**Background**

Our brand sells ride-on toys online. Customers ask for something a small child can drive standing up, and robots made from cars sell well. We want a battery ride-on robot with a sports car's front for a chest and the car's doors for wings. A matching mask and a remote for the parent come with it. Most returns come from transport damage and from parts that break when a child hangs on them.

**Goals**

- Carries one standing child of up to 30 kg. A child 1 m tall can see ahead.
- Top speed 2.5 km/h, with slower settings.
- Climbs a ramp of 1 in 20 and turns round within a circle of 1.4 m.
- Drives for 45 minutes on a hard floor per charge.
- The parent can stop it from a distance, whatever the child does.
- The child can move the wings by hand.

**Constraints**

- 20,000 a year. A middle-priced toy: cost decides between solutions that work equally well.
- At most 700 mm wide, 900 mm long and 1,150 mm high; under 15 kg.
- The child steps over nothing higher than 170 mm.
- Runs on 6 V and draws at most 45 W in steady driving. Our charger has a 5.5 x 2.1 mm plug.
- Withstands 100 N on each hand hold, 200 N down on the chest, 100 N down on an arm near the hand, and 50 N sideways on a wing's tip.
- People will lift it by its upper body.
- Used on dry indoor floors and smooth paving, among dust and crumbs.
- Meets EN 71-1 and EN IEC 62115.
- Survives a parcel drop test in its carton. A parent can change the battery with a screwdriver.

The designer's answer:

**A 30 kg child standing on a 13 kg toy**

I budget 13.2 kg for the toy, so 43.2 kg or 424 N rolls. A 1 m child's centre of mass is about 680 mm above the floor, which makes tipping the first problem. The second is the child's hands: 100 N on each hold, some 850 mm up.

**A rigid figure around a low deck**

Limbs that fold would put a hinge and a latch into every load path, and the brief asks only for wings that move. The figure is therefore rigid, and only the two wings turn.

The child stands behind it on a deck 123 mm high, between two wheel pods, and steps in over a 151 mm sill. The lip of the bonnet is 951 mm high in the middle. The eyes of a 1 m child are at about 1,030 mm, so they clear it.

**Turning inside 1.4 m**

A steered front with 45° of lock and a 354 mm wheelbase swings the toes through a radius of √(491² + 600²) = 775 mm, a circle of 1.55 m. That is too wide. Two separately driven wheels and two swivel casters turn the toy about the middle of its axle. The toes then sweep √(137² + 600²) = 615 mm, a circle of 1.23 m. It also needs no steering linkage: one joystick controls each wheel.

**Keeping it upright**

The child stands 110 mm ahead of the axle. The controller ramps to full speed in 1.2 s, which is 0.06 g and moves the effective load back by 680 x 0.06 = 41 mm. A 1 in 20 ramp takes another 34 mm, so 35 mm remains. A 30 kg child is nearer 1.3 m tall, with its centre of mass some 850 mm up, which leaves 110 - 51 - 43 = 16 mm. Starts on the ramp are to be tested with that load, and the 1.2 s lengthened if it tips. If the child leans back further, two skids behind the axle touch down after about 8°.

**Torque from two small motors**

The ramp needs 21 N, and rolling drag, taken as 3% of the weight, 13 N. On wheels of 92 mm radius that is 34 x 0.092 / 2 = 1.6 N m each.

A 380-size motor runs at about 10,000 rpm unloaded and gives 0.019 N m rated and 0.055 N m stalled. Four spur stages of 138:1 at 80% efficiency turn this into 2.1 and 6.1 N m, and into 72 rpm or 2.5 km/h. A worm drive at 50% would give only 1.3 N m, and the toy couldn't be pushed by hand.

The module grows from 0.8 at the motor to 1.75 at the wheel. At a stall the last tooth carries 6,100 / 31.5 = 194 N. Over 13.2 mm of width, with a form factor of 0.3, that is 28 MPa. Nylon and acetal gears alternate in a greased PA6 case, three on steel pins and the last on the axle; only the motor's pinion is sintered steel.

**The axle and the steel in the legs**

One 12 mm C45 axle crosses the base. With the whole weight on the drive wheels, each loads it 117 mm outside its steel support: 212 x 117 / 170 = 146 MPa, and C45 yields at about 340.

Plastic legs alone would have to pass 100 N x 758 mm = 76 N m each through an ankle 150 mm deep. That puts about 500 N on the ankle's screws at every jerk. Instead, a 22 x 1.5 mm square tube in S355 runs under the deck, holds the axle, bends up and rises through each leg. Its weakest section is at the deck screws' holes: 76,000 x 11.8 / 5,500 = 163 MPa, against 355 at yield. The leg shells are only armour.

**A chest that can be leaned on and lifted**

The cockpit liner slides onto both tubes by sockets with crush ribs. An M6 bolt crosses each. If the toy is snatched up by its chest at three times its weight, each bolt bears on two 3 mm walls with 194 / (2 x 6 x 3) = 5.4 MPa; PP stands about 25. The bonnet, arms, shoulder wheels and console all fasten to this liner.

Each forearm stands on a box with four screws. The 100 N acts 76 mm out, so the two upper screws, 28 mm above the box's lower edge, take about 136 N each.

Each wing turns on an M12 bolt against a rubber friction washer. It has no stop that a child could break.

**Joysticks that double as handholds**

A separate handrail alone would leave the child to let go of it in order to steer. I make the sticks strong enough to hang on. The grip stays 28 to 30 mm thick down to its pivot barrel: 9,200 N mm / 990 mm³ = 9 MPa in ABS, which yields at about 40. At 15° the rocker lands on two moulded stops with about 360 N. Each stick has two centring springs and two sealed microswitches.

**Mouldings at 20,000 a year**

This volume pays for injection moulds, so nearly every visible piece is moulded:

- PP for the base, armour, wheels and liner, because it is cheap and takes knocks. Walls are 2.2 mm in the armour and 3 mm in the base and liner.
- ABS for the painted bonnet, plated covers, sticks, mask and remote.
- PC for lenses and visor.

Legs and waist split into front and back halves that draw straight out, with 1° of draft. Only the base, liner and bonnet need slides. One mould makes both the drive and shoulder wheels. Gears and bushes have their bores drilled parallel afterwards, since a moulded bore would be tapered.

**Battery, controls and wires**

A sealed 6 V 4.5 Ah lead-acid battery lies low under the deck behind an 8 A resettable fuse. One controller has a bridge, a fuse and a relay for each motor. The remote's stop drops both relays, which part the motors from their bridges and brake them through 1.2 ohm.

The loom rises inside the left leg and the switch lead inside the right. Both have slack in the chest, so that the console can be drawn out. Motors, casters, battery, microswitches, loudspeaker, lamps and screws are bought.

**Assembly and repair**

The tubes and gearboxes go into the base loose. The axle slides through and lines them up, and then they are screwed down. Pods, wheels, battery tray, legs, the waist's back, liner, bonnet, wings and the waist's front follow, and the console goes in last. Four screws free the battery tray and two the console.

**Check against the brief**

- Rider 30 kg: axle and tubes met by calculation; deck to be tested. View ahead: met.
- Speed: 2.5 km/h unloaded, with steps at 1.2 and 1.8. Under a 30 kg rider, drag takes 0.6 of the 6.1 N m and leaves about 2.3: missed. Gears of about 138 x 0.9 = 124:1 must restore it before release, with 1.9 N m rated and 2.8 km/h unloaded; to be tested under a rider.
- Ramp: torque met, 2.1 against 1.6 N m, or 1.9 with the 124:1 gears. Grip of the hard PP wheels on smooth tiles is to be tested and is a weak spot; if they slip, they need a rubber tread.
- Turning circle: met, 1.23 of 1.4 m.
- Running time: to be tested.
- Remote stop: met by the circuit, except on a ramp; range to be tested.
- Wings moved by hand: to be tested, both the force that the squeezed washer asks of a child and how long it keeps its friction.
- Size: met, about 620 mm wide, 776 mm long and 1,033 mm high with the wings upright; 700, 900 and 1,150 are allowed.
- Mass: 13.2 kg budgeted; to be weighed.
- Step: met, 151 of 170 mm.
- Supply: met, (2 x 3.3 + 0.45) A x 6 V = 42 of 45 W at rated load, which is more than the ramp asks; the charging socket fits the plug.
- Hand holds: the grips are met by calculation; the pivots, the stops, the stick boxes' screws, the console and its two screws, and the tubes' screws in the deck are to be tested. Bonnet, arm and wing loads: to be tested.
- Lifting by the chest: the cross bolts are met by calculation; the four screws and ears that hold the bonnet are to be tested.
- Dust: to be tested; a lip is the gear case's only seal. If dust gets in, the 0.5 mm gap round its output must get a felt ring.
- Battery change: met, four screws from below.
- EN 71-1, EN IEC 62115 and the drop test: to be tested. The carton has yet to be designed.
- Cost: not costed; moulds, bought parts and assembly must be priced before release.

Two more weaknesses must go before release. There is no mechanical brake, so the toy may creep on a ramp; each drive wheel needs one that holds it there with the drive off, within the 45 W, and that a parent can release to push the toy. The sticks are also the child's only handhold; a fixed rail within reach, good for 100 N a hand, must be added. The model doesn't have these changes yet: it still has the 138:1 gears, and it lacks the brakes and the rail.

design.py (build123d, millimetres) builds the pieces and their assembly, and ends with product, the parts list, where each made piece names the folder of its shop programs. Its other words: bodies: what moves as one, the first standing still; joins: how the copies of a body hold; joints: a tree, each at 0 in the pose drawn; stops: copies that meet at the end of a range; couples: gears, screws, belts and cables; followers: pushed along until they touch; rolls: how it runs on the floor; springs: their two ends; cables: drawn only; order: each copy with the way it comes from, and how far; show: about six seconds of the product at work; along: threaded on before the wire is fixed; beside: lies by the product; bends: pressed aside as the other moves; carries: the load of its use; yearly: how many are made in a year; spec: the ratings, loads, sizes and flows of such a product; drives: what moves each axis; tools: tool points with their payload. Part 1 of 4:

FILE: design.py
"""Stand-on ride-on robot with a sports car's front for a chest: 6 V, two driven wheels, two joysticks, mask and remote.

The drive axle lies along X at y = 0 and the robot faces -Y, so its left is +X. Paired pieces are drawn for the left side.
"""

import math
from functools import cache
from itertools import combinations

from build123d import *


SIDES = {"left": 1, "right": -1}
UP, DOWN, FORWARD, BACK, LEFT, RIGHT = (0, 0, 1), (0, 0, -1), (0, -1, 0), (0, 1, 0), (1, 0, 0), (-1, 0, 0)
WALL = 2.2  # armour shells
DRAFT = 1  # degrees on walls
CORE_DRAFT = 0.6  # degrees on bosses, wells and ribs
GAP = 0.3  # between neighbouring mouldings
LAMP_SEAT = 5.1  # for a 5 mm LED, glued in by its body
RIB = 1.5  # a rib's thickness at its tip
LEAD_IN = 0.6  # chamfer at the mouths of running bores
PLUG_HOLE = 11  # passes a 2-way XH plug

# Tapping screws: diameter, length, head diameter, head height, pilot hole, clearance hole, floor under the head
BIG = (4.2, 16, 8, 3.5, 3.3, 4.6, 2.5)
SMALL = (2.9, 9.5, 5.5, 2.4, 2.3, 3.2, 2)
TINY = (2.2, 6.5, 4.2, 1.8, 1.75, 2.5, 1.6)
HEAVY = (4.8, 16, 9.1, 4, 3.8, 5.5, 1.5)

# Steel uprights: square tubes that run under the deck, carry the axle and rise through the legs
TUBE, TUBE_WALL, TUBE_BEND = 22, 1.5, 66
TUBE_X, TUBE_Y, TUBE_REAR, TUBE_TOP = 95, -370, 100, 655
LOOM_X, LOOM_D, TIE_Z = 75, 5, 200  # the cables that rise beside them, each held by a tie

# Legs. The rows of tiers() are z, x0, x1, y0, y1 and the corners' chamfer
SEAM_Y = -390
ANKLE_Z, HIP_Z = 98, 546
LEG_TIERS = {
    "ankle": [(ANKLE_Z, 24, 222, -453, -303, 56, 38), (130, 24, 222, -453, -303, 56, 38), (148, 38, 208, -440, -316, 50, 34)],
    "shin": [(125, 62, 182, -440, -314, 30, 33), (312, 58, 184, -449, -296, 30, 33), (364, 88, 148, -417, -310, 4, 4.4)],
    "calf": [(150, 88, 138, -380, -285, 10, 10), (185, 80, 143, -380, -258, 14, 14), (238, 80, 143, -380, -254, 14, 14), (262, 88, 138, -380, -285, 10, 10)],
    "knee": [(330, 66, 160, -436, -326, 18, 18), (425, 66, 160, -436, -326, 18, 18)],
    "thigh": [(388, 72, 140, -438, -352, 10, 10), (412, 61, 150, -458, -340, 14, 14), (488, 61, 150, -458, -340, 14, 14), (522, 70, 140, -420, -348, 10, 10)],
    "hamstring": [(412, 78, 156, -400, -338, 12, 12), (432, 66, 168, -400, -321, 16, 16), (510, 66, 168, -400, -321, 16, 16), (534, 80, 150, -400, -342, 12, 12)],
    "hip neck": [(490, 64, 127, -412, -346, 8, 8), (HIP_Z, 64, 127, -412, -346, 8, 8)],
}
LEG_PLATES = {
    "keel": [(90, -430, 312), (148, -430, 312), (104, -453, 312), (134, -453, 312), (105, -468, 294), (133, -468, 294), (105, -472, 190), (133, -472, 190), (90, -430, 172), (148, -430, 172), (105, -452, 172), (133, -452, 172)],
    "knee guard": [(90, -430, 345), (148, -430, 345), (94, -452, 334), (144, -452, 334), (106, -464, 314), (132, -464, 314), (100, -430, 300), (138, -430, 300)],
    "knee cap": [(90, -440, 424), (146, -440, 424), (98, -466, 422), (138, -466, 422), (99, -476, 411), (137, -476, 411), (99, -478, 360), (137, -478, 360), (104, -456, 338), (132, -456, 338), (88, -436, 352), (148, -436, 352)],
    "thigh plate": [(124, -467, 501), (155, -467, 501), (183, -430, 511), (183, -376, 513), (124, -442, 536), (146, -442, 536), (149, -418, 542), (149, -378, 542), (124, -378, 542),
                    (124, -467, 425), (155, -467, 425), (183, -430, 404), (183, -376, 408), (124, -446, 394), (152, -446, 394), (160, -378, 394), (124, -378, 394)],
    "thigh stud": [(x, y, z) for y in (-414, -384) for x, z in ((177, 521), (163, 534))] + [(178, -422, 511), (158, -419, 528)],
    "upper flank": [(x, y, z) for x in (170, 186) for y, z in ((-403, 505), (-403, 470), (-380, 505), (-380, 470))],
    "lower flank": [(x, y, z) for x in (170, 186.5) for y, z in ((-403, 482), (-413, 470), (-413, 420), (-380, 482), (-380, 420))],
    "outer knee pin": [(x, y, z) for x, y in ((146, -447), (156, -444)) for z in (340, 366)],
    "inner knee pin": [(x, y, z) for x, y in ((90, -447), (80, -444)) for z in (340, 366)],
    "louvre pad": [(170, -400, 334), (191, -395, 320), (191, -356, 320), (170, -348, 334), (170, -400, 205), (189, -395, 228), (189, -356, 228), (170, -348, 205)],
    "inner pad": [(72, -400, 318), (52, -395, 304), (52, -356, 304), (72, -348, 318), (72, -400, 215), (54, -395, 232), (54, -356, 232), (72, -348, 215)],
}
STUD_CORE = (165, -419, 514)  # the thigh stud is cored through to here, into the leg's room
LEG_DENTS = [  # floors of the slot and the channel in the thigh, and of the pockets in the shin
    [(162, -446, 494), (176, -427, 499), (162, -446, 422), (176, -427, 417)],
    [(x, -450, z) for x in (104, 119) for z in (432, 490)],
    [(155, -432, 194), (176, -408, 201), (155, -431, 160), (176, -407, 160)],
    [(89, -432, 194), (68, -408, 201), (89, -431, 160), (68, -407, 160)],
]
LOUVRES_Z, LOUVRE = (262, 274, 286, 298), 3  # ribs on the shin's sides
CALF_RIBS_Z = (188, 200, 212, 224)
SHIN_LINE_Z = 208
LEG_JOINTS = [(190, -402, 117), (54, -402, 117), (160, -404, 265), (142, -432, 462)]
LEG_TUBE_Z = (280, 470)  # screws into the upright

# Feet, about their own middle
FOOT_X, SOLE_Z, SOLE_TOP, SOLE_REAR = 112, 43, 71, -416
SOLE = [(78, SOLE_REAR, 62), (78, -513, 62), (25, -600, 62), (68, SOLE_REAR, SOLE_TOP), (68, -510, SOLE_TOP), (25, -598, SOLE_TOP)]
SOLE_STUD = [(56, -478, 66), (56, -520, 66), (46, -486, 82), (46, -508, 82)]
SOLE_FIELD = [(x, y, SOLE_TOP - 3) for x, y in ((60, -426), (60, -508), (42, -545))]  # sunk within the rim
TONGUE = (26, -382, 65.5, 69)  # half width, rear end, underside and top of the tongue under the chassis
FOOT_JOINTS = [(16, -404), (-16, -404), (0, -389)]
TOE_REAR = -453.5  # it bears on the ankle when the toe is knocked up
TOE = [(24, TOE_REAR, 167), (24, -557, 128), (21, -593, 84), (45, TOE_REAR, 148), (45, -545, 112), (25, -598, 76), (45, -558, 76)]
INSTEP = [(x, y, z) for x in (5, 19) for y, z in ((TOE_REAR, 172), (-474, 172), (-488, 157))] + [(x, TOE_REAR, 150) for x in (3, 21)]
TOE_WINDOW = [(-450, 128), (-532, 104), (-556, 66), (-450, 66)]
TOE_JOINTS = [(13, -565, 92), (-13, -565, 92)]

# Waist
WAIST_TOP, PELVIS_TOP, WAIST_BACK = 748, 585, -402
HIP_CAP = [(HIP_Z + GAP, 46, 132, -443, -338, 36, 32), (570, 46, 132, -443, -338, 36, 32), (577, 52, 125, -436, -345, 33, 29)]
HIP_TIER = [(560, 40, 121, -431, -349, 26, 23), (581, 40, 121, -431, -349, 26, 23), (PELVIS_TOP, 43, 118, -428, -352, 26, 23)]
PELVIS = [(500, -40, 40, -430, -356, 10, 10), (526, -59, 59, -446, -340, 12, 12), (PELVIS_TOP - 1.5, -59, 59, -446, -340, 12, 12)]
BELT = [(58, -452, 570), (26, -478, 566), (58, -446, 578), (26, -470, 576), (58, -452, 527), (26, -478, 520), (56, -440, 518), (26, -464, 510)]
BUCKLE = [(25, -501, 568), (25, -501, 524), (30, -482, 579), (31, -470, 520), (17, -468, 483), (22, -420, 480), (32, -420, 520)]
NAVEL = [(15, -487, 590), (15, -487, 570), (20, -470, 595), (20, -470, 570)]
TORSO = [(66, -512, WAIST_TOP), (128, -460, WAIST_TOP), (118, -439, 640), (58, -477, 600), (56, -440, 574), (30, -468, 580)]
BREAST_STUD = [(7, -515, 734), (7, -510, 712), (11, -500, 740), (11, -495, 708)]
GRILLE_FLOOR = [(73, -497, 738), (113, -463, 738), (107, -450, 666), (68, -477, 640)]
BUCKLE_MARK = [(-14, 562), (14, 562), (7, 530), (-7, 530)]
BELT_VENT = [(30, 528), (52, 532), (52, 562), (30, 560)]
BELT_RIBS_Z, BREAST_SLOT = (537, 544, 551), [(18, 728), (54, 728), (56, 734), (18, 734)]
HIP_STUD = [(x, y, z) for x in (120, 136) for y in (-408, -374) for z in (552, 564)]
WAIST_JOINTS = [(40, -436, 552), (-40, -436, 552), (36, -412, 513), (-36, -412, 513)]
WAIST_TUBE_Z = 560

# Belly plate: a face in relief; its back lies on the torso's slanted front
BELLY = [(39, 706), (46, 640), (27, 596)]
BELLY_FIELD = [(32, 700), (39, 642), (23, 602)]
BELLY_RELIEF = [[(0, 694), (22, 694), (22, 676), (8, 668), (0, 672)], [(3, 660), (12, 664), (28, 672), (31, 644), (18, 626), (3, 634)], [(12, 620), (24, 626), (21, 606), (12, 606)], [(0, 628), (7, 626), (7, 606), (0, 606)]]
BELLY_JOINTS = [(684, 6), (648, 9)]  # each boss's height, and how far it reaches behind the plate

# Chassis
AXLE_Z, AXLE_D, BORE = 92, 12, 12.3
CHASSIS_WALL, SKIRT_Z, TAIL_Z = 3, 32, 70
DECK_X, DECK_Z, DECK_FRONT, DECK_REAR = 148, 122, -300, 118
SHELF_Z = ANKLE_Z - GAP
SHELF = [(253, -150, SHELF_Z), (243, -300, SHELF_Z), (224, -385, SHELF_Z), (196, -414, SHELF_Z), (253, -150, 80), (250, -368, 78), (222, -416, 74)]
ROCKER = [(201, -108, SHELF_Z), (255, -108, SHELF_Z), (201, -190, SHELF_Z), (252, -190, SHELF_Z)]
SIDE_SILL = [(257, -120, 46), (253.5, -362, 50), (236, -120, 60), (236, -362, 62)]
SCOOP_END = [(258, -108, 82), (258, -134, 82), (238, -108, 94), (238, -142, 94)]  # it closes the scoop above the side sill
SKID = [(98, 90, 108), (130, 90, 108), (98, 140, 104), (130, 140, 104), (100, 164, 40), (128, 164, 40)]
SKID_Z, SKID_FRONT = 22, 138
TREAD_PITCH, TREAD = 16, (7, 1)
REAR_VENTS, VENT_PITCH = 9, 15
DECK_RIBS_Y, DECK_RIBS_X = (-274, -228, -180, -140, -70, -25, 25, 70), (-45, 0, 45)
SHELF_RIBS_Y = (-212, DECK_RIBS_Y[0], -316)
SADDLE_X, SADDLE_EAR, SADDLE_W = 130, 22, 12  # the strap under each motor
TUBE_BOLTS_Y = (48, -92, -246)
CASTER_X, CASTER_Y, CASTER_Z, CASTER_HOLES = 183, -368, 68, 15
JACK_AT = (0, -392)  # the charging socket, between the ankles
POD_EAR = [(x, y, DECK_Z) for x in (135, 184) for y in (64, 101)]
POD_JOINTS = [(212, -180, 190), (185, -258, 186), (171, 83, 249)]
DEEP = (*BIG[:2], 12, *BIG[3:])  # a wider well where it is deep

# Battery tray under the deck, with the controller
TRAY, TRAY_WALL = (78, -240, -14, 49), 2.8
TRAY_JOINTS = [(30, -228), (64, -42)]
BATTERY, BATTERY_Y, BATTERY_PLAY = (101, 70, 47), -180, 1.5  # the stops pass a battery 1 mm oversize
BATTERY_PAD = (80, 20, 5)  # foam, which a rib of the deck presses on
FUSE, FUSE_Y = (32, 14, 20), -129
FUSE_JOINT = (FUSE[0] / 2 + 4, FUSE_Y, TRAY[3] + 14)
CONTROLLER, CONTROLLER_AT, CONTROLLER_HOLES = (104, 84), (0, -70, 100), (46, 36)
CONTROLLER_PLUGS = {"battery": (0, -35), "switch": (16, -37), "charger": (32, -37), "loom": (-25, -37), "left motor": (-45, 8), "right motor": (45, 8), "left tail": (-32, 36), "right tail": (32, 36)}
PLUG_H, XT60_H, XT60_PLUG = 8, 10, 14
TAIL_WIRE, JACK_WIRE_Y = (157, 74.5), -345

# Rear sill
SILL = [(142.5, 100, 151), (142.5, 116, 151), (142.5, 127, 132), (142.5, 92, 130)]
SILL_JOINTS = [(x, 108) for x in (-66, -22, 22, 66)]

# Pods: sections across Y, their corners (x, z) from the inner foot round the outside
POD_FLOOR, POD_ROUND = 55, 5
FENDER = {
    -310: [(159, POD_FLOOR), (243, POD_FLOOR), (231, 172), (214, 188), (162, 192)],
    -215: [(159, POD_FLOOR), (251, POD_FLOOR), (236, 196), (218, 212), (162, 217)],
    -110: [(159, POD_FLOOR), (258, POD_FLOOR), (243, 207), (222, 232), (162, 238)],
    0: [(159, POD_FLOOR), (260, POD_FLOOR), (246, 208), (220, 242), (162, 248)],
    100: [(159, POD_FLOOR), (252, POD_FLOOR), (233, 206), (206, 239), (162, 244)],
    185: [(159, POD_FLOOR), (236, POD_FLOOR), (216, 200), (192, 232), (162, 237)],
}
FIN = {
    -310: [(142, POD_FLOOR), (224, POD_FLOOR), (200, 170), (176, 222), (146, 226)],
    -234: [(142, POD_FLOOR), (222, POD_FLOOR), (197, 200), (172, 252), (146.5, 256)],
    -150: [(142, POD_FLOOR), (214, POD_FLOOR), (193, 220), (169, 279), (147, 283)],
    -50: [(142, POD_FLOOR), (208, POD_FLOOR), (190, 232), (167, 299), (147, 302)],
    57: [(142, POD_FLOOR), (204, POD_FLOOR), (187, 236), (166, 307), (147, 310)],
    185: [(142, POD_FLOOR), (200, POD_FLOOR), (184, 232), (165, 301), (147, 304)],
}
FENDER_ENDS = [(-298, 94), (-176, 252), (130, 257), (174, 147)]  # side views (y, z)
FIN_ENDS = [(-299, 170), (-178, 326), (43, 326), (122, 238), (126, 122)]
ARCH_R, TAIL_TOP = 106, 147
POD_SKIRT = [(60, 40), (60, 72), (112, 72), (164, TAIL_TOP + GAP), (200, TAIL_TOP + GAP), (200, 40)]
POD_LADDER_Y = range(-286, -218, 10)
POD_SCOOP = [(202, -10), (216, -70), (204, -130)]
FIN_VENTS_Y, FIN_VENT = (72, 81, 90), (153, 164, 4.5)
TAIL_WINDOW = [(169, 205), (196, 221), (212, 166), (204, 163)]
TAIL_FLANGE = [(166, 203), (167, 238), (195, 238), (214, 162), (202, 161)]
TAIL_LUG_Z, TAIL_LENS_JOINT, TAIL_LAMP = 221.5, (177, 131), (189, 134)
TAIL_CAP = [(151, 103, TAIL_TOP), (229, 103, TAIL_TOP), (151, 160, TAIL_TOP), (176, 176, TAIL_TOP), (217, 176, TAIL_TOP), (153, 105, 64), (226, 105, 64), (153, 126, 64), (222, 128, 64)]
TAIL_JOINTS = [(208, 120, 194), (175, 120, 205)]

# Wheels, about their axis from the inner face
WHEEL_X, WHEEL_R, WHEEL_W = 197, AXLE_Z, 52
BUSH_R, BUSH_TAPER, BUSH_KEYS = 7.8, 0.32, 3  # the keyed acetal bush in each hub
M12_WASHER, M12_NUT, M12_HEAD = (13, 24, 2.5), (12, 18, 10.8, 14.4), (18, 7.5)  # ISO 7089, ISO 7040 and ISO 4017
WHEEL_SECTION = [(BUSH_R + BUSH_TAPER, 0), (10.4, 0), (10.7, 27.5), (25.3, 27.5), (25.5, 39.5), (74, 39.5), (74.2, 49.5), (84, 49.5), (88.2, 44), (88.7, 0)]  # inside
DISH_R, DISH_Z, NUT_WELL_R, NUT_WELL_Z = 71.6, 42, 22.8, 30
WHEEL_RIBS, WHEEL_RIB, TREAD_NOTCHES = 6, 1.8, 30
WHEEL_KEY_R = 42  # boss for the screw that keeps a shoulder wheel from turning
COVER_R, COVER_RING, COVER_Z, SPOKES = 76, 68, 52.2, 9
CLIPS, CLIP_R, CLIP_W, CLIP_SLOT = 3, 67.6, 8, 7.4  # the slots' sides centre the cover by its tapered clips

# Gearbox: four spur stages, 138 to 1. Teeth of the driving and the driven gear, and the module
STAGES = [(10, 46, 0.8), (12, 40, 1), (12, 36, 1.25), (12, 36, 1.75)]
SHIFT, BACKLASH, ROOT_ROUND = 0.35, 0.14, 0.3  # in modules
GEAR_AT = [sum((a + b) * m / 2 for a, b, m in STAGES[k:]) for k in range(5)]  # from the axle: motor, three pins, output
RATIO = math.prod(b / a for a, b, _ in STAGES)
GEAR_Z = [(3.2, 7.7, 14.2), (8.4, 13.9, 23.9), (14.6, 23.6, 37.7), (24.3, 37.5)]  # wheel's foot, wheel's top, pinion's top
PINION_Z = (2.9, 8.1)
CASE_X, CASE_FLOOR, CASE_H = 152, 2.5, 38.5
CASE_HUB = (DECK_X + 0.2 - CASE_X, GEAR_Z[3][0] - 0.2)
CASE_CIRCLES = [(0, 38), (GEAR_AT[1], 25.5), (GEAR_AT[0], 19)]
CASE_EARS = [(30, 37.2), (30, -37.2), (98, 28.5), (98, -28.5)]
PIN_D, PIN_L, PIN_Z, PIN_PLAY = (5, 5, 10), 40, (-1, -1, 1.7), 0.1
PIN_END_PLAY, PIN_CAP = 0.3, 1.4  # the third pin reaches through the lid into a cap
PIN_SEATS = (5.05, 5.05, 10.15)  # at their floors
RUNNING_BORE = AXLE_D + 0.2
STRAIGHT_TEETH = 8  # wider teeth are drafted, a pinion's against its wheel's, so that their flanks stay parallel
MOTOR_D, MOTOR_L, MOTOR_SHAFT, MOTOR_HOLES, MOTOR_COLLAR = 27.7, 38, 2.3, 8, 32.6  # a 380 can motor
MOTOR_FLAT, MOTOR_TIP = 2, 11  # across the flat on its shaft, and the shaft's end
CROWN = (18, 21, 56)
MOTOR_RPM, MOTOR_RATED, MOTOR_STALL, EFFICIENCY = 10000, 0.019, 0.055, 0.8  # N m at the motor

# Casters: 50 mm wheel
CASTER_WHEEL, CASTER_TRAIL, CASTER_PLATE = (50, 16), 14, (42, 2.5)

# Bonnet. Its top: sections across Y, their points (x, z) from the middle over the spine, the raised centre and the valley
BONNET_WALL, BONNET_Z = 2.6, 772
HOOD = {
    -575: [(0, 793), (9, 792), (15, 790), (24, 789), (34, 787), (140, 764), (260, 735)],
    -505: [(0, 851), (13, 850), (21, 846), (36, 844), (48, 840), (140, 828), (260, 806)],
    -438: [(0, 892), (19, 891), (28, 886), (50, 883), (74, 872), (140, 870), (260, 862)],
    -372: [(0, 921), (26, 920), (35, 916), (52, 915), (66, 909), (140, 908), (260, 912)],
    -290: [(0, 944), (33, 943), (42, 941), (56, 940), (68, 939), (140, 944), (260, 957)],
    -150: [(0, 962), (40, 962), (49, 962), (62, 962), (74, 963), (140, 975), (260, 998)],
}
# Its flanks: contours at each height, their points (x, y) from the nose to the rear
FLANK = {
    760: [(0, -556), (55, -539), (115, -507), (164, -478), (203, -433), (224, -386), (233, -335), (235, -260), (234, -160)],
    805: [(0, -549), (55, -531), (114, -499), (161, -473), (198, -430), (221, -383), (232, -333), (234, -260), (233, -160)],
    848: [(0, -540), (55, -521), (111, -488), (152, -461), (185, -421), (212, -377), (228, -328), (233, -258), (232, -160)],
    890: [(0, -522), (54, -498), (104, -458), (143, -416), (178, -378), (205, -340), (222, -296), (229, -240), (231, -160)],
    938: [(0, -486), (52, -456), (95, -412), (131, -367), (165, -327), (193, -292), (211, -258), (222, -215), (227, -160)],
    995: [(0, -430), (48, -396), (83, -350), (112, -308), (138, -272), (160, -244), (177, -218), (190, -190), (199, -160)],
}
CUT_OUT = [(0, -331, 951), (60, -321, 952), (115, -294, 957), (165, -254, 965), (195, -219, 972), (215, -201, 978), (238, -188, 986)]  # the crest of the lip round the rider
COWL_WIDTH, COWL_ROUND = (34, 34, 32, 22, 12, 10, 10), 5
COWL_FLANGE = [(0, 936), (60, 937), (115, 942), (165, 950), (190, 954), (204, 920)]  # the lower edge of its return flange
COWL_NOTCHES = [[(30, -337), (28, -354), (42, -351)], [(111, -305), (114, -320), (123, -314)]]
HOOD_STEP = [(66, -436), (132, -392), (133, -398), (69, -441)]
HOOD_SCOOP = [(47, -374), (42, -418), (54, -436), (69, -414)]
HOOD_SEAM, SEAM_W = [(128, -462), (132, -408), (144, -368), (166, -314), (177, -282)], 1.6  # the shut line beside each fender
ARCH_LIP = (8, 1)  # its width and how far it stands out
BADGE = [(0, -516), (13, -500), (15, -486), (0, -483)]
GATE_PAD = (10, -549.5, 2.2)  # under the nose, where the wide gate is trimmed off: half width, front and height
MOUTH = [(GATE_PAD[0] + 1, 803), (58, 816), (113, 834), (147, 843), (151, 760)]
SHOULDER = (-246, 826)  # y and z of the shoulder wheels
SHOULDER_ARCH = 100
LAMP_AT, LAMP_WAY = (175, -425, 850), (0.66, -0.62, 0.42)
LAMP = [(162, -474, 792), (182, -452, 812), (186, -428, 843), (200, -378, 878), (207, -326, 908), (184, -358, 897), (157, -418, 874), (156, -462, 842)]
LAMP_JOINTS = [(169, -463, 815), (183, -385, 879)]
LAMP_BULB = (171, -440, 846)

# Bumper and grille
BUMPER_Z = 750
BUMPER = [(0, -546, 764), (74, -549, 762), (169, -489, 762), (210, -441, 762), (232, -386, 762), (236, -343, 762)]
BUMPER_TOP = [(0, -538), (70, -540), (166, -481), (205, -434), (227, -385), (234, -343)]
BUMPER_PAD = [(197, -431, 802), (220, -392, 806), (205, -440, 776), (232, -376, 776), (180, -420, 802), (202, -382, 806), (185, -428, 776), (208, -368, 776)]
FANG = [(73, -548, 764), (58, -547, 764), (62, -516, 764), (76, -516, 764), (42, -524, 806), (49, -521, 806), (44, -514, 806)]
BUMPER_POCKETS = [[(138, -504), (168, -487), (192, -460), (186, -456), (164, -481), (136, -498)], [(193, -433), (201, -436), (211, -413), (203, -411)]]
BUMPER_JOINTS = [(28, -482, 832), (118, -424, 852)]
GRILLE = [(0, -512), (36, -510), (146, -450)]
GRILLE_TOP = (826, 826, 848)
GRILLE_SLATS = [(0, 38, 786, 16), (0, 38, 800, 12), (54, 140, 812, 13)]  # from x, to x, height and how far each stands out
GRILLE_TABS, GRILLE_STRUT = (20, 110), (98, 812, 826, 9)  # the strut's x, foot, top and how far it stands out

# Cockpit liner: a tub with a funnel below it, sized at its top
LINER_WALL, LINER_TOP, LINER_FRONT, LINER_X, LEDGE_Z = 3, 926, -404.5, 195, 735
LINER_CORNER = (112, -345)
FUNNEL_Z, FUNNEL_KNEE, FUNNEL_X, FUNNEL_REAR, FUNNEL_TOP_REAR = PELVIS_TOP + GAP, 664, 124, -334, -258
LINER_SIDE = [(-430, 864), (-392, 864), (-256, LINER_TOP), (-256, 940), (-430, 940)]
LINER_REAR = [(-253.5, 700), (-252, 745), (-202, 800), (-199, 940), (-100, 940), (-100, 700)]
LINER_EARS = [(60, -414, 864), (209, -222, LINER_TOP)]
SOCKET_PLAY, SOCKET_WALL, SOCKET_RIB = 0.3, 3, 1.6  # the sockets grip the uprights by crush ribs
CROSS_BOLT_Z, CROSS_HOLE, CROSS_SEAT, CROSS_ACCESS = 612, 6.4, 14.4, 16  # an M6 bolt through each socket and its upright
M6_WASHER, M6_NUT, M6_HEAD = (6.4, 12, 1.6), (6, 10, 5.2, 7), (10, 4)  # ISO 7089, ISO 7040 and ISO 4017
LOOM_SLOT = (62, 75, -388, -362)  # in the funnel's floor; it passes an 8-way XH plug
LAMP_WIRE = (155, -371, 746)  # where the headlamp's wire passes the liner

# Console and joysticks
CONSOLE_TOP, CONSOLE = 765, [(107, -397), (187, -339), (187, -254)]
CONSOLE_RIBS = [(-335, 16), (-278, 18)]  # across it, from beam to beam: y and depth
CONSOLE_BEAM, SEAT_TIE = 28.5, 8  # from a stick's pivot to the beam on each side, and to the ties between seat and beam
FRAME_RIB, WEB_DEPTH, WEB_REACH = 2.6, 24, 20  # the frame's thickness; the depth of beams and webs, and a web's length
CONSOLE_JOINT, CONSOLE_HOOK = (168, -268), (170, -361, 748)  # two screws from below, and two tongues that reach through the liner
STICK_AT, STICK_RANGE = (110, -314, 752), 15
GRIP = [(14, 8), (15, 80), (15, 112), (10, 122), (0, 124)]  # its foot stands next to the barrel's side walls
BARREL_R, BARREL_W, TRUNNION_D, ROCKER_Y, ROCKER_Z = 22, 16.5, 11.5, 33, -10
STICK_JOINTS_Z = (0, 60, 104)
STICK_BOX, STICK_FLOOR, STICK_EAR, EAR_T = (23, 37), -26, 43, 3.5
ROCKER_W, STOP_X, WEB_Y = 14, 11, 16
SPRING_Y, SPRING_D, SPRING_WIRE, SPRING_FREE, SPRING_COILS = 18, 10, 1.1, 21.5, 5
SWITCH, SWITCH_Y, SWITCH_PITCH = (13.3, 5.3, 6.5), 5.5, 4.1  # a sealed D2HW microswitch
PLUNGER, PLUNGER_TRAVEL = 3.3, 2.1  # it trips at 0.8, half way through the stick's throw, and the stop holds it at 1.9
SWITCH_Z = ROCKER_Z - 0.1 - PLUNGER - SWITCH[2]
SPEAKER_AT, SPEAKER_D, SPEAKER_LUG = (0, -364), 50, 30
SPEAKER_Z = 754
SOUND_BOARD, SOUND_BOARD_Y, SOUND_BOARD_HOLES = (108, 50), -306, (48, 19)
SOUND_PLUGS = {"loom": (-22, 19), "speaker": (12, -20), "left stick": (-48, 0), "right stick": (48, 0), "left head": (-38, -20), "right head": (38, -20), "left waist": (-28, -20), "right waist": (28, -20)}
DASH_KEYS = [(-24, -316), (0, -316), (24, -316)]  # horn, music and volume
POWER_AT = (0, -268)

# Forearms, about the elbow: X outward, -Y toward the fist
ELBOW, ARM_YAW, ARM_DROP, ARM_REACH = (213, -252, 700), 1, 6, 66
ELBOW_R, ELBOW_W = 27, 24
ARM_BLOCKS = [
    [(20, -32, 26), (37, -32, 9), (37, -32, -20), (26, -32, -30), (20, -192, 26), (37, -192, 9), (37, -192, -30), (26, -192, -38)],
    [(39, -122, -14), (39, -170, -14), (39, -108, -40), (39, -166, -44), (24, -116, -55), (24, -166, -56)],
    [(16, -180, 19), (30, -180, 5), (30, -180, -38), (20, -180, -48), (14, -205, 17), (28, -205, 4), (28, -205, -36), (18, -205, -46), (30, -150, -38), (20, -150, -48)],
    [(22, -10, 18), (22, -10, -18), (22, -45, 18), (22, -45, -18)],
    [(14, -36, 31), (14, -88, 31), (19, -34, 24), (19, -98, 24), (19, -34, 15), (19, -98, 15)],  # the cover on top
]
ARM_PANEL, ARM_SLOT = [(-60, -3), (-128, -3), (-140, -16), (-60, -16)], [(-68, -6), (-112, -6), (-112, -13), (-68, -13)]
ARM_BULKHEADS = (-78, -145)  # they carry the screws' bosses
ARM_JOINTS = [(ARM_BULKHEADS[0], 2), (ARM_BULKHEADS[1], 4), (ARM_BULKHEADS[1], -36)]
ARM_STUB = [(ARM_REACH, y, z) for y in (-36, -120) for z in (-20, 18)]  # a box that stands against the liner
ARM_MOUNTS = [(y, z) for y in (-46, -110) for z in (-10, 8)]
FIST = [(22, -210, 8), (22, -262, 10), (17, -268, 10), (22, -214, -42), (22, -262, -48), (17, -268, -48), (18, -214, 14), (18, -262, 15)]
FINGERS = [[(16 - k / 2, -269.2 - k, z), (16 - k / 2, -255, z)] for k, z in enumerate((-3, -18, -33))]
FIST_PANEL = [(23.4, y, 2) for y in (-222, -254)]
FIST_SOCKET = (6, -244)
WRIST = (9, -8, -30)  # half width, top and underside of the tongue in the forearm

# Door wings: corners (y, z) of the rim and of the outer face, and how far that stands off the rim
WING_X, WING_LEAN, WING_SWING = 257, 0.075, 55
WING_RIM = [(-312, 797), (-298, 768), (-268, 752), (-205, 752), (-110, 911), (-166, 1017), (-196, 1018)]
WING_FACE = [(-292, 790, 24), (-280, 764, 22), (-206, 755, 16), (-114, 911, 16), (-173, 1016, 32), (-186, 1004, 32)]
WING_HANDLE = [(-171, 985), (-165, 981), (-182, 944), (-188, 948)]
WING_JOINTS = [(-182, 985), (-140, 912), (-218, 776), (-287, 790)]
WING_SPINE = [WING_JOINTS[0], (-232, 852.5), (-260, 799.5)]  # a web joins these, and two larger screws flank the pivot
WING_WEBS = [((-232, 852.5), WING_JOINTS[1]), ((-260, 799.5), WING_JOINTS[2]), ((-260, 799.5), WING_JOINTS[3])]
WING_RIBS = [[(-261, 833, 11), end] for end in ((-194, 978, 3), (-278, 797, 7))] + [[(-231, 819, 10), end] for end in ((-165, 963, 3), (-254, 771, 5), (-196, 800, 5))]  # on the inner face: y, z and height
SPIGOT_R = 20

# Push buttons of the console and the remote, from the board's face
BUTTON_D, BUTTON_ROOM, BUTTON_TRAVEL, BOARD = 11.6, 5, 0.9, 1.6
DOME_PEG, DOME_PEG_D = 3.7, 1.2  # two pegs locate each dome in its board

# Remote, lying on its back: half of its outline, and its five buttons
REMOTE_AT, REMOTE_TURN = (550, -620, 0), -34
REMOTE = [(0, -35.5), (10, -33.5), (24, -30), (38, -35), (50, -41), (61, -37), (64, -26), (62, -8), (62, 6), (65, 25), (61, 33), (52, 34), (39, 32), (20, 36), (0, 38.3)]
REMOTE_SEAM, REMOTE_H = 15, 30
REMOTE_KEYS = [(-39, 13), (-39, -11), (-17.5, 1), (19.5, 1), (44, 1)]
REMOTE_LAMPS, REMOTE_FIELD = [(0, 3.5), (0, -0.7), (0, -4.9)], (110, 48, 0.4)
REMOTE_JOINTS = [(56, 25), (-56, 25), (54, -31), (-54, -31)]
REMOTE_BOARD, REMOTE_BOARD_HOLES = (100, 50), [(36, 18), (36, -18), (-26, 18), (-26, -18)]
REMOTE_PADS = [(38, 8), (38, -8)]  # the cells' wires
CELL_D, CELL_L, CELL_BAY, CELL_Y, DOOR, DOOR_SCREW_X = 14.3, 50.3, (28.5, 15.4, 16.8), 7.4, (41, 18, 2), 34  # AA cells

# Mask, about the middle of its open back
MASK_AT, MASK_TURN = (0, -142, 1030), -28
MASK_WALL, SKULL, BROWS = 2, (74, 98, 97), (71, 106, 121)
BROW = [(27, 28), (66, 22), (66, 66), (48, 106), (29, 112)]
VISOR = [(0, -14), (20, -22), (50, -10), (53, 23), (0, 21)]
MASK_BLOCKS = [
    [(16, -108, -24), (19, -110, -42), (42, -84, -16), (52, -66, -42), (20, -96, -82), (10, -84, -104), (34, -56, -92), (16, -96, -20)],  # mouth guard
    [(5, -113, -50), (5, -103, -82), (8, -100, -46), (8, -90, -88)],
    [(21, -103, 26), (21, -98, 58), (19, -76, 84), (17, -44, 99), (24, -90, 25)],  # forehead
    [(9, -107, 24), (9, -106, 38), (12, -96, 23)],
]
EAR = [(66, -46, 26), (80, -30, 18), (82, -28, -16), (76, -22, -44), (62, -38, -48), (50, -30, 0)]
TEMPLE_RIBS = [(32, 67), (42, 65), (52, 63)]  # height and half width
EGG_BEHIND, CREST_T, CREST_TENON = 9, 3, (45, 57)
CREST = [(-96, 41), (-116, 46), (-124, 107), (-116, 110), (-108, 94), (-86, 70)]
STRAP, STRAP_STRETCH = (14, 1.2), 0.2  # elastic round the head
STRAP_EYE = (82.6, 84.8, 87.6, -8)  # on each ear: the slot's two sides, the bar's outside and its front

RIDER_Y, STANCE, SHOE, HEAD, HEAD_Y = -110, 56, (165, 70, 44), (69, 88, 90), 10
RIDER_Z = 680  # a standing child's centre of mass
TRUNK = [(520, 100, 52), (590, 102, 60), (690, 88, 56), (810, 96, 60), (880, 102, 50), (918, 60, 34)]  # height, half width and half depth
RIDER_LEG = [(150, 27, 29), (290, 38, 40), (370, 38, 41), (480, 45, 48), (570, 44, 46)]
RIDER_ARM = [((98, RIDER_Y, 872), 30), ((132, -150, 790), 25), ((118, -250, 832), 22)]  # shoulder, elbow and hand, with their radii


# ---------------------------------------------------------------- shapes that mouldings are built from


def dot(a, b):
    return a[0] * b[0] + a[1] * b[1] + a[2] * b[2]


def cross(a, b):
    return (a[1] * b[2] - a[2] * b[1], a[2] * b[0] - a[0] * b[2], a[0] * b[1] - a[1] * b[0])


def step(a, b, k=1.0):
    return (a[0] + k * b[0], a[1] + k * b[1], a[2] + k * b[2])


def unit(a):
    return step((0, 0, 0), a, 1 / math.sqrt(dot(a, a)))


def both(corners):
    """The corners and their mirror images on the right side."""
    return [*corners, *((-c[0], *c[1:]) for c in corners if c[0])]


def flipped(corners):
    return [(-c[0], *c[1:]) for c in corners]


def whole(half):
    """A symmetric outline from its left half."""
    return [*half, *((-c[0], *c[1:]) for c in reversed(half) if c[0])]


def tiers(*rows):
    """Corners of chamfered rectangles, one a row: z, x0, x1, y0, y1, and the chamfer along x and y."""
    return [c for z, x0, x1, y0, y1, cx, cy in rows for x, i in ((x0, cx), (x1, -cx)) for y, j in ((y0, cy), (y1, -cy)) for c in ((x + i, y, z), (x, y + j, z))]


@cache
def bounds(points):
    """The planes (normal, distance) that bound the points."""
    found = {}
    for a, b, c in combinations(points, 3):
        normal = cross(step(b, a, -1), step(c, a, -1))
        if dot(normal, normal) < 1e-6:
            continue
        normal = unit(normal)
        level, way = dot(normal, a), 0
        for p in points:
            off = dot(normal, p) - level
            if off * way > 1e-5:
                break
            if not way and abs(off) > 1e-5:
                way = -math.copysign(1, off)
        else:
            normal = step((0, 0, 0), normal, way)
            found[tuple(round(v, 4) + 0 for v in normal)] = (normal, level * way)
    return list(found.values())


def bounded(planes):
    """The convex solid behind all the planes."""
    faces = []
    for normal, level in planes:
        u = unit(cross(normal, (0.3, 0.5, 0.8)))
        rim = [step(step(step((0, 0, 0), normal, level), u, 4000 * i), cross(normal, u), 4000 * j) for i, j in ((1, 0), (0, 1), (-1, 0), (0, -1))]
        for other, limit in planes:
            off, kept = [dot(other, p) - limit for p in rim], []
            for p, q, a, b in zip(rim, rim[1:] + rim[:1], off, off[1:] + off[:1]):
                if a <= 1e-8:
                    kept.append(p)
                if min(a, b) < -1e-8 and max(a, b) > 1e-8:
                    kept.append(step(p, step(q, p, -1), a / (a - b)))
            rim = kept
        rim = [p for p, q in zip(rim, rim[1:] + rim[:1]) if math.dist(p, q) > 1e-5]
        if len(rim) > 2:
            faces.append(Face(Wire.make_polygon(rim)))
    return Solid(Shell(faces)).fix()


def block(corners, parting, wall=0.0, past=None, draft=DRAFT, pull=None):
    """A facetted block of armour through the corners, drawn down to the parting plane with draft.
    With a wall it is the room inside, which runs past the parting; a negative wall makes it larger."""
    up, origin = tuple(parting.z_dir), tuple(parting.origin)
    pull, floor = pull or up, dot(up, origin)
    feet = [step(c, pull, (floor - dot(up, c)) / dot(up, pull)) for c in corners]
    points = {tuple(round(v, 7) for v in p) for p in feet + [c for c in corners if dot(up, c) > floor]}
    planes, lean = [(step((0, 0, 0), up, -1), (float(bool(wall)) if past is None else past) - floor)], math.radians(draft)
    for normal, level in bounds(tuple(sorted(points))):
        if dot(normal, up) < -0.9999:
            continue
        if dot(normal, pull) < math.sin(lean):
            foot = max(feet, key=lambda p: dot(normal, p))
            normal = step(step((0, 0, 0), pull, math.sin(lean)), unit(step(normal, pull, -dot(normal, pull))), math.cos(lean))
            level = dot(normal, foot)
        planes.append((normal, level - wall))
    return bounded(planes)


def fused(solids):
    first, *rest = solids
    return first.fuse(*rest) if rest else first


def armour(blocks, parting, wall=0.0, **how):
    """The blocks that stand on one parting plane, as one body."""
    reach = lambda corners: max(parting.to_local_coords(Vector(c)).Z for c in corners)
    return fused([block(corners, parting, wall, **how) for corners in blocks if reach(corners) > wall + 0.5])


def level(z, way=UP):
    return Plane(origin=(0, 0, z), x_dir=LEFT, z_dir=way)


def across(y, way):
    return Plane(origin=(0, y, 0), x_dir=LEFT, z_dir=way)


def box(x0, x1, y0, y1, z0, z1):
    return Solid.make_box(abs(x1 - x0), abs(y1 - y0), abs(z1 - z0), Plane(origin=(min(x0, x1), min(y0, y1), min(z0, z1))))


def prism(outline, axis, start, end):
    """An outline drawn along "x" (its points are y, z), "y" (x, z) or "z" (x, y)."""
    k = "xyz".index(axis)
    face = Face(Wire.make_polygon([(*p[:k], start, *p[k:]) for p in outline]))
    return Solid.extrude(face, [(end - start) * (i == k) for i in range(3)])


def window(outline, axis, start, end, draft=DRAFT):
    """The same, widening from start to end by the draft."""
    k, turn = "xyz".index(axis), math.copysign(1, sum(p[0] * q[1] - p[1] * q[0] for p, q in zip(outline, outline[1:] + outline[:1])))
    wide = inset(outline, -turn * abs(end - start) * math.tan(math.radians(draft)))
    near, far = ([(*p[:k], at, *p[k:]) for p in rim] for rim, at in ((outline, start), (wide, end)))
    sides = [[near[i - 1], near[i], far[i], far[i - 1]] for i in range(len(near))]
    return Solid(Shell([Face(Wire.make_polygon(corners)) for corners in (near, far, *sides)])).fix()


def oblong(u0, u1, v0, v1):
    return [(u0, v0), (u1, v0), (u1, v1), (u0, v1)]


def notch(middle, width, floor, mouth, axis, start, end):
    """A notch for wires in a wall's edge, which widens from its floor to its mouth."""
    return prism([(middle - width / 2, floor), (middle + width / 2, floor), (middle + width / 2 + 1, mouth), (middle - width / 2 - 1, mouth)], axis, start, end)


def raised(skin, pull, height, *outlines):
    """Panels that stand proud of a skin and follow it, within the given prisms."""
    lifted = skin.translate(Vector(pull) * height)
    return [s for o in outlines for s in (lifted & o).solids()]


def sunk(skin, pull, depth, *outlines):
    """What shallow panels and grooves take out of a skin."""
    lowered = skin.translate(Vector(pull) * -depth)
    return [s for o in outlines for s in (o - lowered).solids()]


def rod(at, way, d, start, end, draft=0.0):
    """A round pin along way from start to end, d across at its start and growing with the draft."""
    way = Vector(way).normalized()
    plane = Plane(origin=Vector(at) + way * start, z_dir=way * math.copysign(1, end - start))
    if not draft:
        return Solid.make_cylinder(d / 2, abs(end - start), plane)
    return Solid.make_cone(d / 2, d / 2 + abs(end - start) * math.tan(math.radians(draft)), abs(end - start), plane)


def rib(a, b, way, height, thick=RIB):
    """A drafted rib whose tip runs from a to b and whose root lies height further along way."""
    run, way = Vector(b) - Vector(a), Vector(way)
    side, grow = run.cross(way).normalized(), height * math.tan(math.radians(CORE_DRAFT))
    rims = [Wire.make_polygon([Vector(p) + way * h + side * j * (thick / 2 + g) + run.normalized() * i * g for p, i, j in ((a, -1, -1), (b, 1, -1), (b, 1, 1), (a, -1, 1))]) for h, g in ((0, 0), (height, grow))]
    return bounded(bounds(tuple(tuple(v) for rim in rims for v in rim.vertices())))


def gusset(foot, tip, thick=1.8):
    """A drafted web under a lug, from its foot on a wall up to the lug's tip."""
    rise = tip[2] - foot[2]
    return rib(foot, tip, UP, rise + 2, thick) & box(foot[0] - 40, foot[0] + 40, foot[1] - 40, foot[1] + 40, foot[2] - 1, tip[2] + 1)


def pilot(at, way, screw, depth):
    """The tapered hole in which a screw cuts its thread."""
    return rod(at, way, screw[4] + 0.1, -1, depth, -CORE_DRAFT)


def boss(at, way, screw=BIG, length=60):
    """The boss that a screw driven along way goes into; its tip lies at the joint."""
    return rod(at, way, max(screw[4] + screw[0], 5), 0, length, CORE_DRAFT) - pilot(at, way, screw, length + 1)


def well(at, way, screw=BIG, length=130, spigot=False):
    """The sunk seat of that screw in the other piece, with a rim that centres on the boss if spigot."""
    return rod(at, way, screw[2] + 4.4, 1.5 * spigot, -length, CORE_DRAFT)


def well_bore(at, way, screw=BIG, length=130, spigot=False):
    bore = [rod(at, way, screw[2] + 1, -screw[6], -length - 5, CORE_DRAFT), rod(at, way, screw[5], 1, -screw[6] - 1)]
    return fused(bore + [rod(at, way, screw[4] + screw[0] + GAP, 0, 2, 10)] * spigot)


def within(solids, body):
    return [s for solid in solids for s in (solid & body).solids()]


def handed(part, side):
    """The piece as drawn for the left side, its mirror image for the right."""
    return part if side > 0 else part.mirror(Plane.YZ)


def inset(outline, by):
    """An anticlockwise outline with each side moved inward; by is one distance, or one for each side."""
    by = by if isinstance(by, list) else [by] * len(outline)
    sides = [(Vector(q) - Vector(p)).normalized() for p, q in zip(outline, outline[1:] + outline[:1])]
    out = []
    for k, p in enumerate(outline):
        a, b = sides[k - 1], sides[k]
        turn = a.X * b.Y - a.Y * b.X
        shift = (b * by[k - 1] - a * by[k]) / turn if abs(turn) > 0.05 or by[k] == by[k - 1] and abs(turn) > 1e-6 else Vector(-b.Y, b.X) * by[k]
        out.append((p[0] + shift.X, p[1] + shift.Y))
    return out


# ---------------------------------------------------------------- legs, feet and waist

FRONT_SEAM, BACK_SEAM = across(SEAM_Y, FORWARD), across(SEAM_Y, BACK)
LEG_BLOCKS = [tiers(*rows) for rows in LEG_TIERS.values()] + list(LEG_PLATES.values())


def tube_seats(x, heights):
    return [(x, TUBE_Y + TUBE / 2, z) for z in heights]


def tube_way(x0, x1, z0, z1, end):
    """A notch from the seam for the upright and the loom."""
    return block([(x, end, z) for x in (x0, x1) for z in (z0, z1)], BACK_SEAM, past=2)


@cache
def leg_front():
    outside = across(-520, BACK)
    skin = armour(LEG_BLOCKS, FRONT_SEAM)
    stud = LEG_PLATES["thigh stud"]
    room = armour([[*b, STUD_CORE] if b is stud else b for b in LEG_BLOCKS], FRONT_SEAM, WALL).cut(*(block(d, outside, -WALL, draft=3) for d in LEG_DENTS))
    with BuildPart() as shell:
        add(skin)
        add([block(d, outside, draft=3) for d in LEG_DENTS], mode=Mode.SUBTRACT)
        add(sunk(skin, FORWARD, 1, *(prism(oblong(x0, x1, SHIN_LINE_Z, SHIN_LINE_Z + 2), "y", -480, -410) for x0, x1 in ((64, 88), (150, 180)))), mode=Mode.SUBTRACT)
        add(room, mode=Mode.SUBTRACT)
        add(within([boss(at, FORWARD) for at in LEG_JOINTS], armour(LEG_BLOCKS, FRONT_SEAM, WALL / 2)))
    return shell.part


@cache
def leg_back():
    skin, seats = armour(LEG_BLOCKS, BACK_SEAM), tube_seats(TUBE_X, LEG_TUBE_Z)
    wells = [well(at, FORWARD, spigot=True) for at in LEG_JOINTS] + [well(at, FORWARD) for at in seats]
    with BuildPart() as shell:
        add(skin)
        add([block([(x, -362, z + h) for x in (x0, x1) for h in (0, LOUVRE)], BACK_SEAM, draft=CORE_DRAFT) for z in LOUVRES_Z for x0, x1 in ((186, 193), (50.5, 57))])
        add(raised(skin, BACK, 1.8, *(prism(oblong(84, 139, z, z + 5), "y", -275, -240) for z in CALF_RIBS_Z)))
        add(armour(LEG_BLOCKS, BACK_SEAM, WALL), mode=Mode.SUBTRACT)
        add(within(wells, armour(LEG_BLOCKS, BACK_SEAM, WALL / 2, past=50)))
        add([well_bore(at, FORWARD, spigot=True) for at in LEG_JOINTS] + [well_bore(at, FORWARD) for at in seats], mode=Mode.SUBTRACT)
        add(tube_way(LOOM_X - 6, TUBE_X + TUBE / 2 + 1, HIP_Z - 6, HIP_Z + 6, TUBE_Y + TUBE / 2 + GAP), mode=Mode.SUBTRACT)
        add(tube_way(LOOM_X - 8, TUBE_X + TUBE / 2 + 3, ANKLE_Z - 6, ANKLE_Z + 13, -296), mode=Mode.SUBTRACT)
    return shell.part


def make_left_leg_front():
    return leg_front()


def make_right_leg_front():
    return handed(leg_front(), -1)


def make_left_leg_back():
    return leg_back()


def make_right_leg_back():
    return handed(leg_back(), -1)


def make_sole():
    floor, above = level(SOLE_Z), level(SOLE_TOP + 1, DOWN)
    half, end, under, top = TONGUE
    with BuildPart() as sole:
        add(block(both(SOLE), floor))
        add(block(both(SOLE_FIELD), above, draft=5), mode=Mode.SUBTRACT)
        add(block(both(SOLE_STUD), floor))
        add([block(both(SOLE), floor, WALL) - block(both(SOLE_FIELD), above, -WALL, draft=5), block(both(SOLE_STUD), floor, WALL)], mode=Mode.SUBTRACT)
        add(notch(0, 2 * half, under, SOLE_Z - 1, "y", SOLE_REAR - 4, SOLE_REAR + 2), mode=Mode.SUBTRACT)
        add(block(both([(half, y, top) for y in (SOLE_REAR - 1.5, end)]), level(under)))
        add([rod((x, y, 0), UP, BIG[5], under - 1, top + 1) for x, y in FOOT_JOINTS], mode=Mode.SUBTRACT)
        add([well(at, UP, length=at[2] - SOLE_TOP + WALL - 0.2) for at in TOE_JOINTS])
        add([well_bore(at, UP, length=30) for at in TOE_JOINTS], mode=Mode.SUBTRACT)
    return sole.part


def make_toe_plate():
    blocks, floor = [both(TOE), INSTEP, flipped(INSTEP)], level(SOLE_TOP + GAP)
    with BuildPart() as plate:
        add(armour(blocks, floor))
        add(armour(blocks, floor, WALL), mode=Mode.SUBTRACT)
        add(prism(TOE_WINDOW, "x", -60, 60), mode=Mode.SUBTRACT)
        add(within([boss(at, UP) for at in TOE_JOINTS], block(both(TOE), floor, WALL / 2)))
    return plate.part


HIP_BLOCKS = [tiers(*HIP_CAP), flipped(tiers(*HIP_CAP)), tiers(*HIP_TIER), flipped(tiers(*HIP_TIER)), HIP_STUD, flipped(HIP_STUD), tiers(*PELVIS)]


def torso_front(x, z, proud=0.0):
    """The point of the torso's slanted front face at x and z, or so far in front of it."""
    (_, y1, z1), (_, y0, z0) = TORSO[0], TORSO[3]
    return (x, y0 + (y1 - y0) * (z - z0) / (z1 - z0) - proud, z)


def grille_floor(u, v, proud=0.0):
    """A point on the floor of the waist's grille recess: u runs outward and v downward, from 0 to 1."""
    a, b, c, d = map(Vector, GRILLE_FLOOR)
    p, normal = (a + (b - a) * u) * (1 - v) + (d + (c - d) * u) * v, (b - a).cross(d - a)
    return (p.X, p.Y - (p - a).dot(normal) / normal.Y - proud, p.Z)


def grille_recess(side, wall=0.0, deeper=0.0):
    corners = [grille_floor(u, v, -deeper) for u in (0, 1) for v in (0, 1)]
    return block(corners if side > 0 else flipped(corners), across(-520, BACK), wall, draft=2)


def belly_joints():
    return [torso_front(0, z, -reach) for z, reach in BELLY_JOINTS]


def grille_joint(side):
    x, y, z = grille_floor(0.5, 0.68, -7)
    return (side * x, y, z)


def waist_lamp(side):
    x, y, z = grille_floor(0.5, 0.25, -9.8)
    return (side * x, y, z)

def make_waist_front():
    blocks = HIP_BLOCKS + [both(c) for c in (BELT, BUCKLE, NAVEL, TORSO, BREAST_STUD)]
    skin, inside = armour(blocks, FRONT_SEAM), armour(blocks, FRONT_SEAM, WALL / 2)
    vent = prism(BELT_VENT, "y", -510, -452).cut(*(box(34, 48, -511, -451, z, z + 3) for z in BELT_RIBS_Z))
    marks = [prism(BUCKLE_MARK, "y", -510, -456), *(handed(mark, s) for mark in (vent, prism(BREAST_SLOT, "y", -520, -500)) for s in SIDES.values())]
    sockets = belly_joints() + [grille_joint(s) for s in SIDES.values()]
    with BuildPart() as shell:
        add(skin)
        add([grille_recess(s) for s in SIDES.values()] + sunk(skin, FORWARD, 1.1, *marks), mode=Mode.SUBTRACT)
        add(armour(blocks, FRONT_SEAM, WALL).cut(*(grille_recess(s, -WALL) for s in SIDES.values())), mode=Mode.SUBTRACT)
        add(box(-140, 140, WAIST_BACK, SEAM_Y + 1, PELVIS_TOP + 0.1, WAIST_TOP + 1), mode=Mode.SUBTRACT)
        add(within([boss(at, FORWARD, length=70) for at in WAIST_JOINTS], inside))
        # cups for the bosses of the belly plate and of the grilles, and holes that pass the lamps' plugs
        cups = [rod(at, FORWARD, 9.6, -SMALL[6], 14, CORE_DRAFT) for at in sockets]
        add(within(cups, inside.cut(*(grille_recess(s, -WALL / 2) for s in SIDES.values()))))
        add([rod(at, FORWARD, 5.8, 0, 20, CORE_DRAFT) + rod(at, FORWARD, SMALL[5], -3, 1) for at in sockets], mode=Mode.SUBTRACT)
        add([rod(waist_lamp(s), FORWARD, PLUG_HOLE, -3, 22, CORE_DRAFT) for s in SIDES.values()], mode=Mode.SUBTRACT)
    return shell.part


def make_waist_back():
    blocks, seats = HIP_BLOCKS, both(tube_seats(TUBE_X, [WAIST_TUBE_Z]))
    with BuildPart() as shell:
        add(armour(blocks, BACK_SEAM))
        add(armour(blocks, BACK_SEAM, WALL), mode=Mode.SUBTRACT)
        add(within([well(at, FORWARD, spigot=True) for at in WAIST_JOINTS] + [well(at, FORWARD) for at in seats], armour(blocks, BACK_SEAM, WALL / 2, past=55)))
        add([well_bore(at, FORWARD, spigot=True) for at in WAIST_JOINTS] + [well_bore(at, FORWARD) for at in seats], mode=Mode.SUBTRACT)
        add([tube_way(s * (LOOM_X - 13), s * (TUBE_X + TUBE / 2 + 1), HIP_Z - 4, PELVIS_TOP + 4, TUBE_Y + TUBE / 2 + 0.05) for s in SIDES.values()], mode=Mode.SUBTRACT)
    return shell.part


def make_belly_plate():
    back = Plane(origin=torso_front(0, BELLY[0][1]), z_dir=cross(LEFT, step(TORSO[0], TORSO[3], -1)))
    slab = lambda outline, high, lean: block([torso_front(x, z, high) for x, z in outline], back, draft=lean, pull=FORWARD)
    with BuildPart() as plate:
        add(slab(both(BELLY), 4, 12))
        add(prism(whole(BELLY_FIELD), "y", -530, -470) - slab(both([(60, 720), (60, 580)]), 1.4, 1), mode=Mode.SUBTRACT)
        for outline in BELLY_RELIEF:
            add([slab(o, 4.4, 20) for o in ([both(outline)] if outline[0][0] == 0 else [outline, flipped(outline)])])
        add(within([boss(at, FORWARD, SMALL, 12) for at in belly_joints()], block([torso_front(x, z, 0.7) for x in (-9, 9) for z in (620, 700)], across(-470, FORWARD))))
        add([pilot(at, FORWARD, SMALL, 8.4) for at in belly_joints()], mode=Mode.SUBTRACT)
    return plate.part


@cache
def waist_grille():
    floor = [grille_floor(u, v) for u, v in ((0, 0), (1, 0), (0, 1))]
    back = Plane(origin=floor[0], z_dir=(Vector(floor[2]) - Vector(floor[0])).cross(Vector(floor[1]) - Vector(floor[0])))
    slab = lambda u0, u1, v0, v1, high: block([grille_floor(i, j, high) for i in (u0, u1) for j in (v0, v1)], back, draft=DRAFT, pull=FORWARD)
    with BuildPart() as lens:
        add(slab(-0.1, 1.1, -0.1, 1.1, 2.6) & grille_recess(1, 1, 10))
        add([slab(0.12, 0.88, 0.06 + 0.114 * k, 0.115 + 0.114 * k, 4.6) for k in range(8)] + [slab(u, u + 0.05, 0.09, 0.89, 4) for u in (0.3, 0.65)])
        seat = rod(waist_lamp(1), FORWARD, LAMP_SEAT + 2.8, 1, 18, CORE_DRAFT) - rod(waist_lamp(1), FORWARD, LAMP_SEAT + 0.1, 0, 19, -CORE_DRAFT)
        add(within([boss(grille_joint(1), FORWARD, SMALL, 14), seat], block([grille_floor(u, v, 1.3) for u in (0, 1) for v in (0, 1)], across(-440, FORWARD))))
        add(pilot(grille_joint(1), FORWARD, SMALL, 8.1), mode=Mode.SUBTRACT)
    return lens.part


def make_left_waist_grille():
    return waist_grille()


def make_right_waist_grille():
    return handed(waist_grille(), -1)


# ---------------------------------------------------------------- chassis and pods

TUBE_TOP_Z = AXLE_Z + TUBE / 2


def tube_bolts():
    return both([(TUBE_X, y, TUBE_TOP_Z) for y in TUBE_BOLTS_Y])


def tray_joints():
    return both([(x, y, TUBE_TOP_Z) for x, y in TRAY_JOINTS])


def controller_joints():
    return [step(CONTROLLER_AT, (i * CONTROLLER_HOLES[0], j * CONTROLLER_HOLES[1], 0)) for i in (1, -1) for j in (1, -1)]


def caster_joints():
    return both([(CASTER_X + i * CASTER_HOLES, CASTER_Y + j * CASTER_HOLES, CASTER_Z) for i in (1, -1) for j in (1, -1)])


def saddle_joints():
    return both([(SADDLE_X, j * SADDLE_EAR - GEAR_AT[0], AXLE_Z) for j in (1, -1)])


def foot_joints():
    return both([(FOOT_X + x, y, TONGUE[3]) for x, y in FOOT_JOINTS])


def chassis_side_holes(side):
    """The hole for the axle in the deck's side wall."""
    return [rod((0, 0, AXLE_Z), (side, 0, 0), BORE, DECK_X - CHASSIS_WALL - 3, DECK_X + 1)]
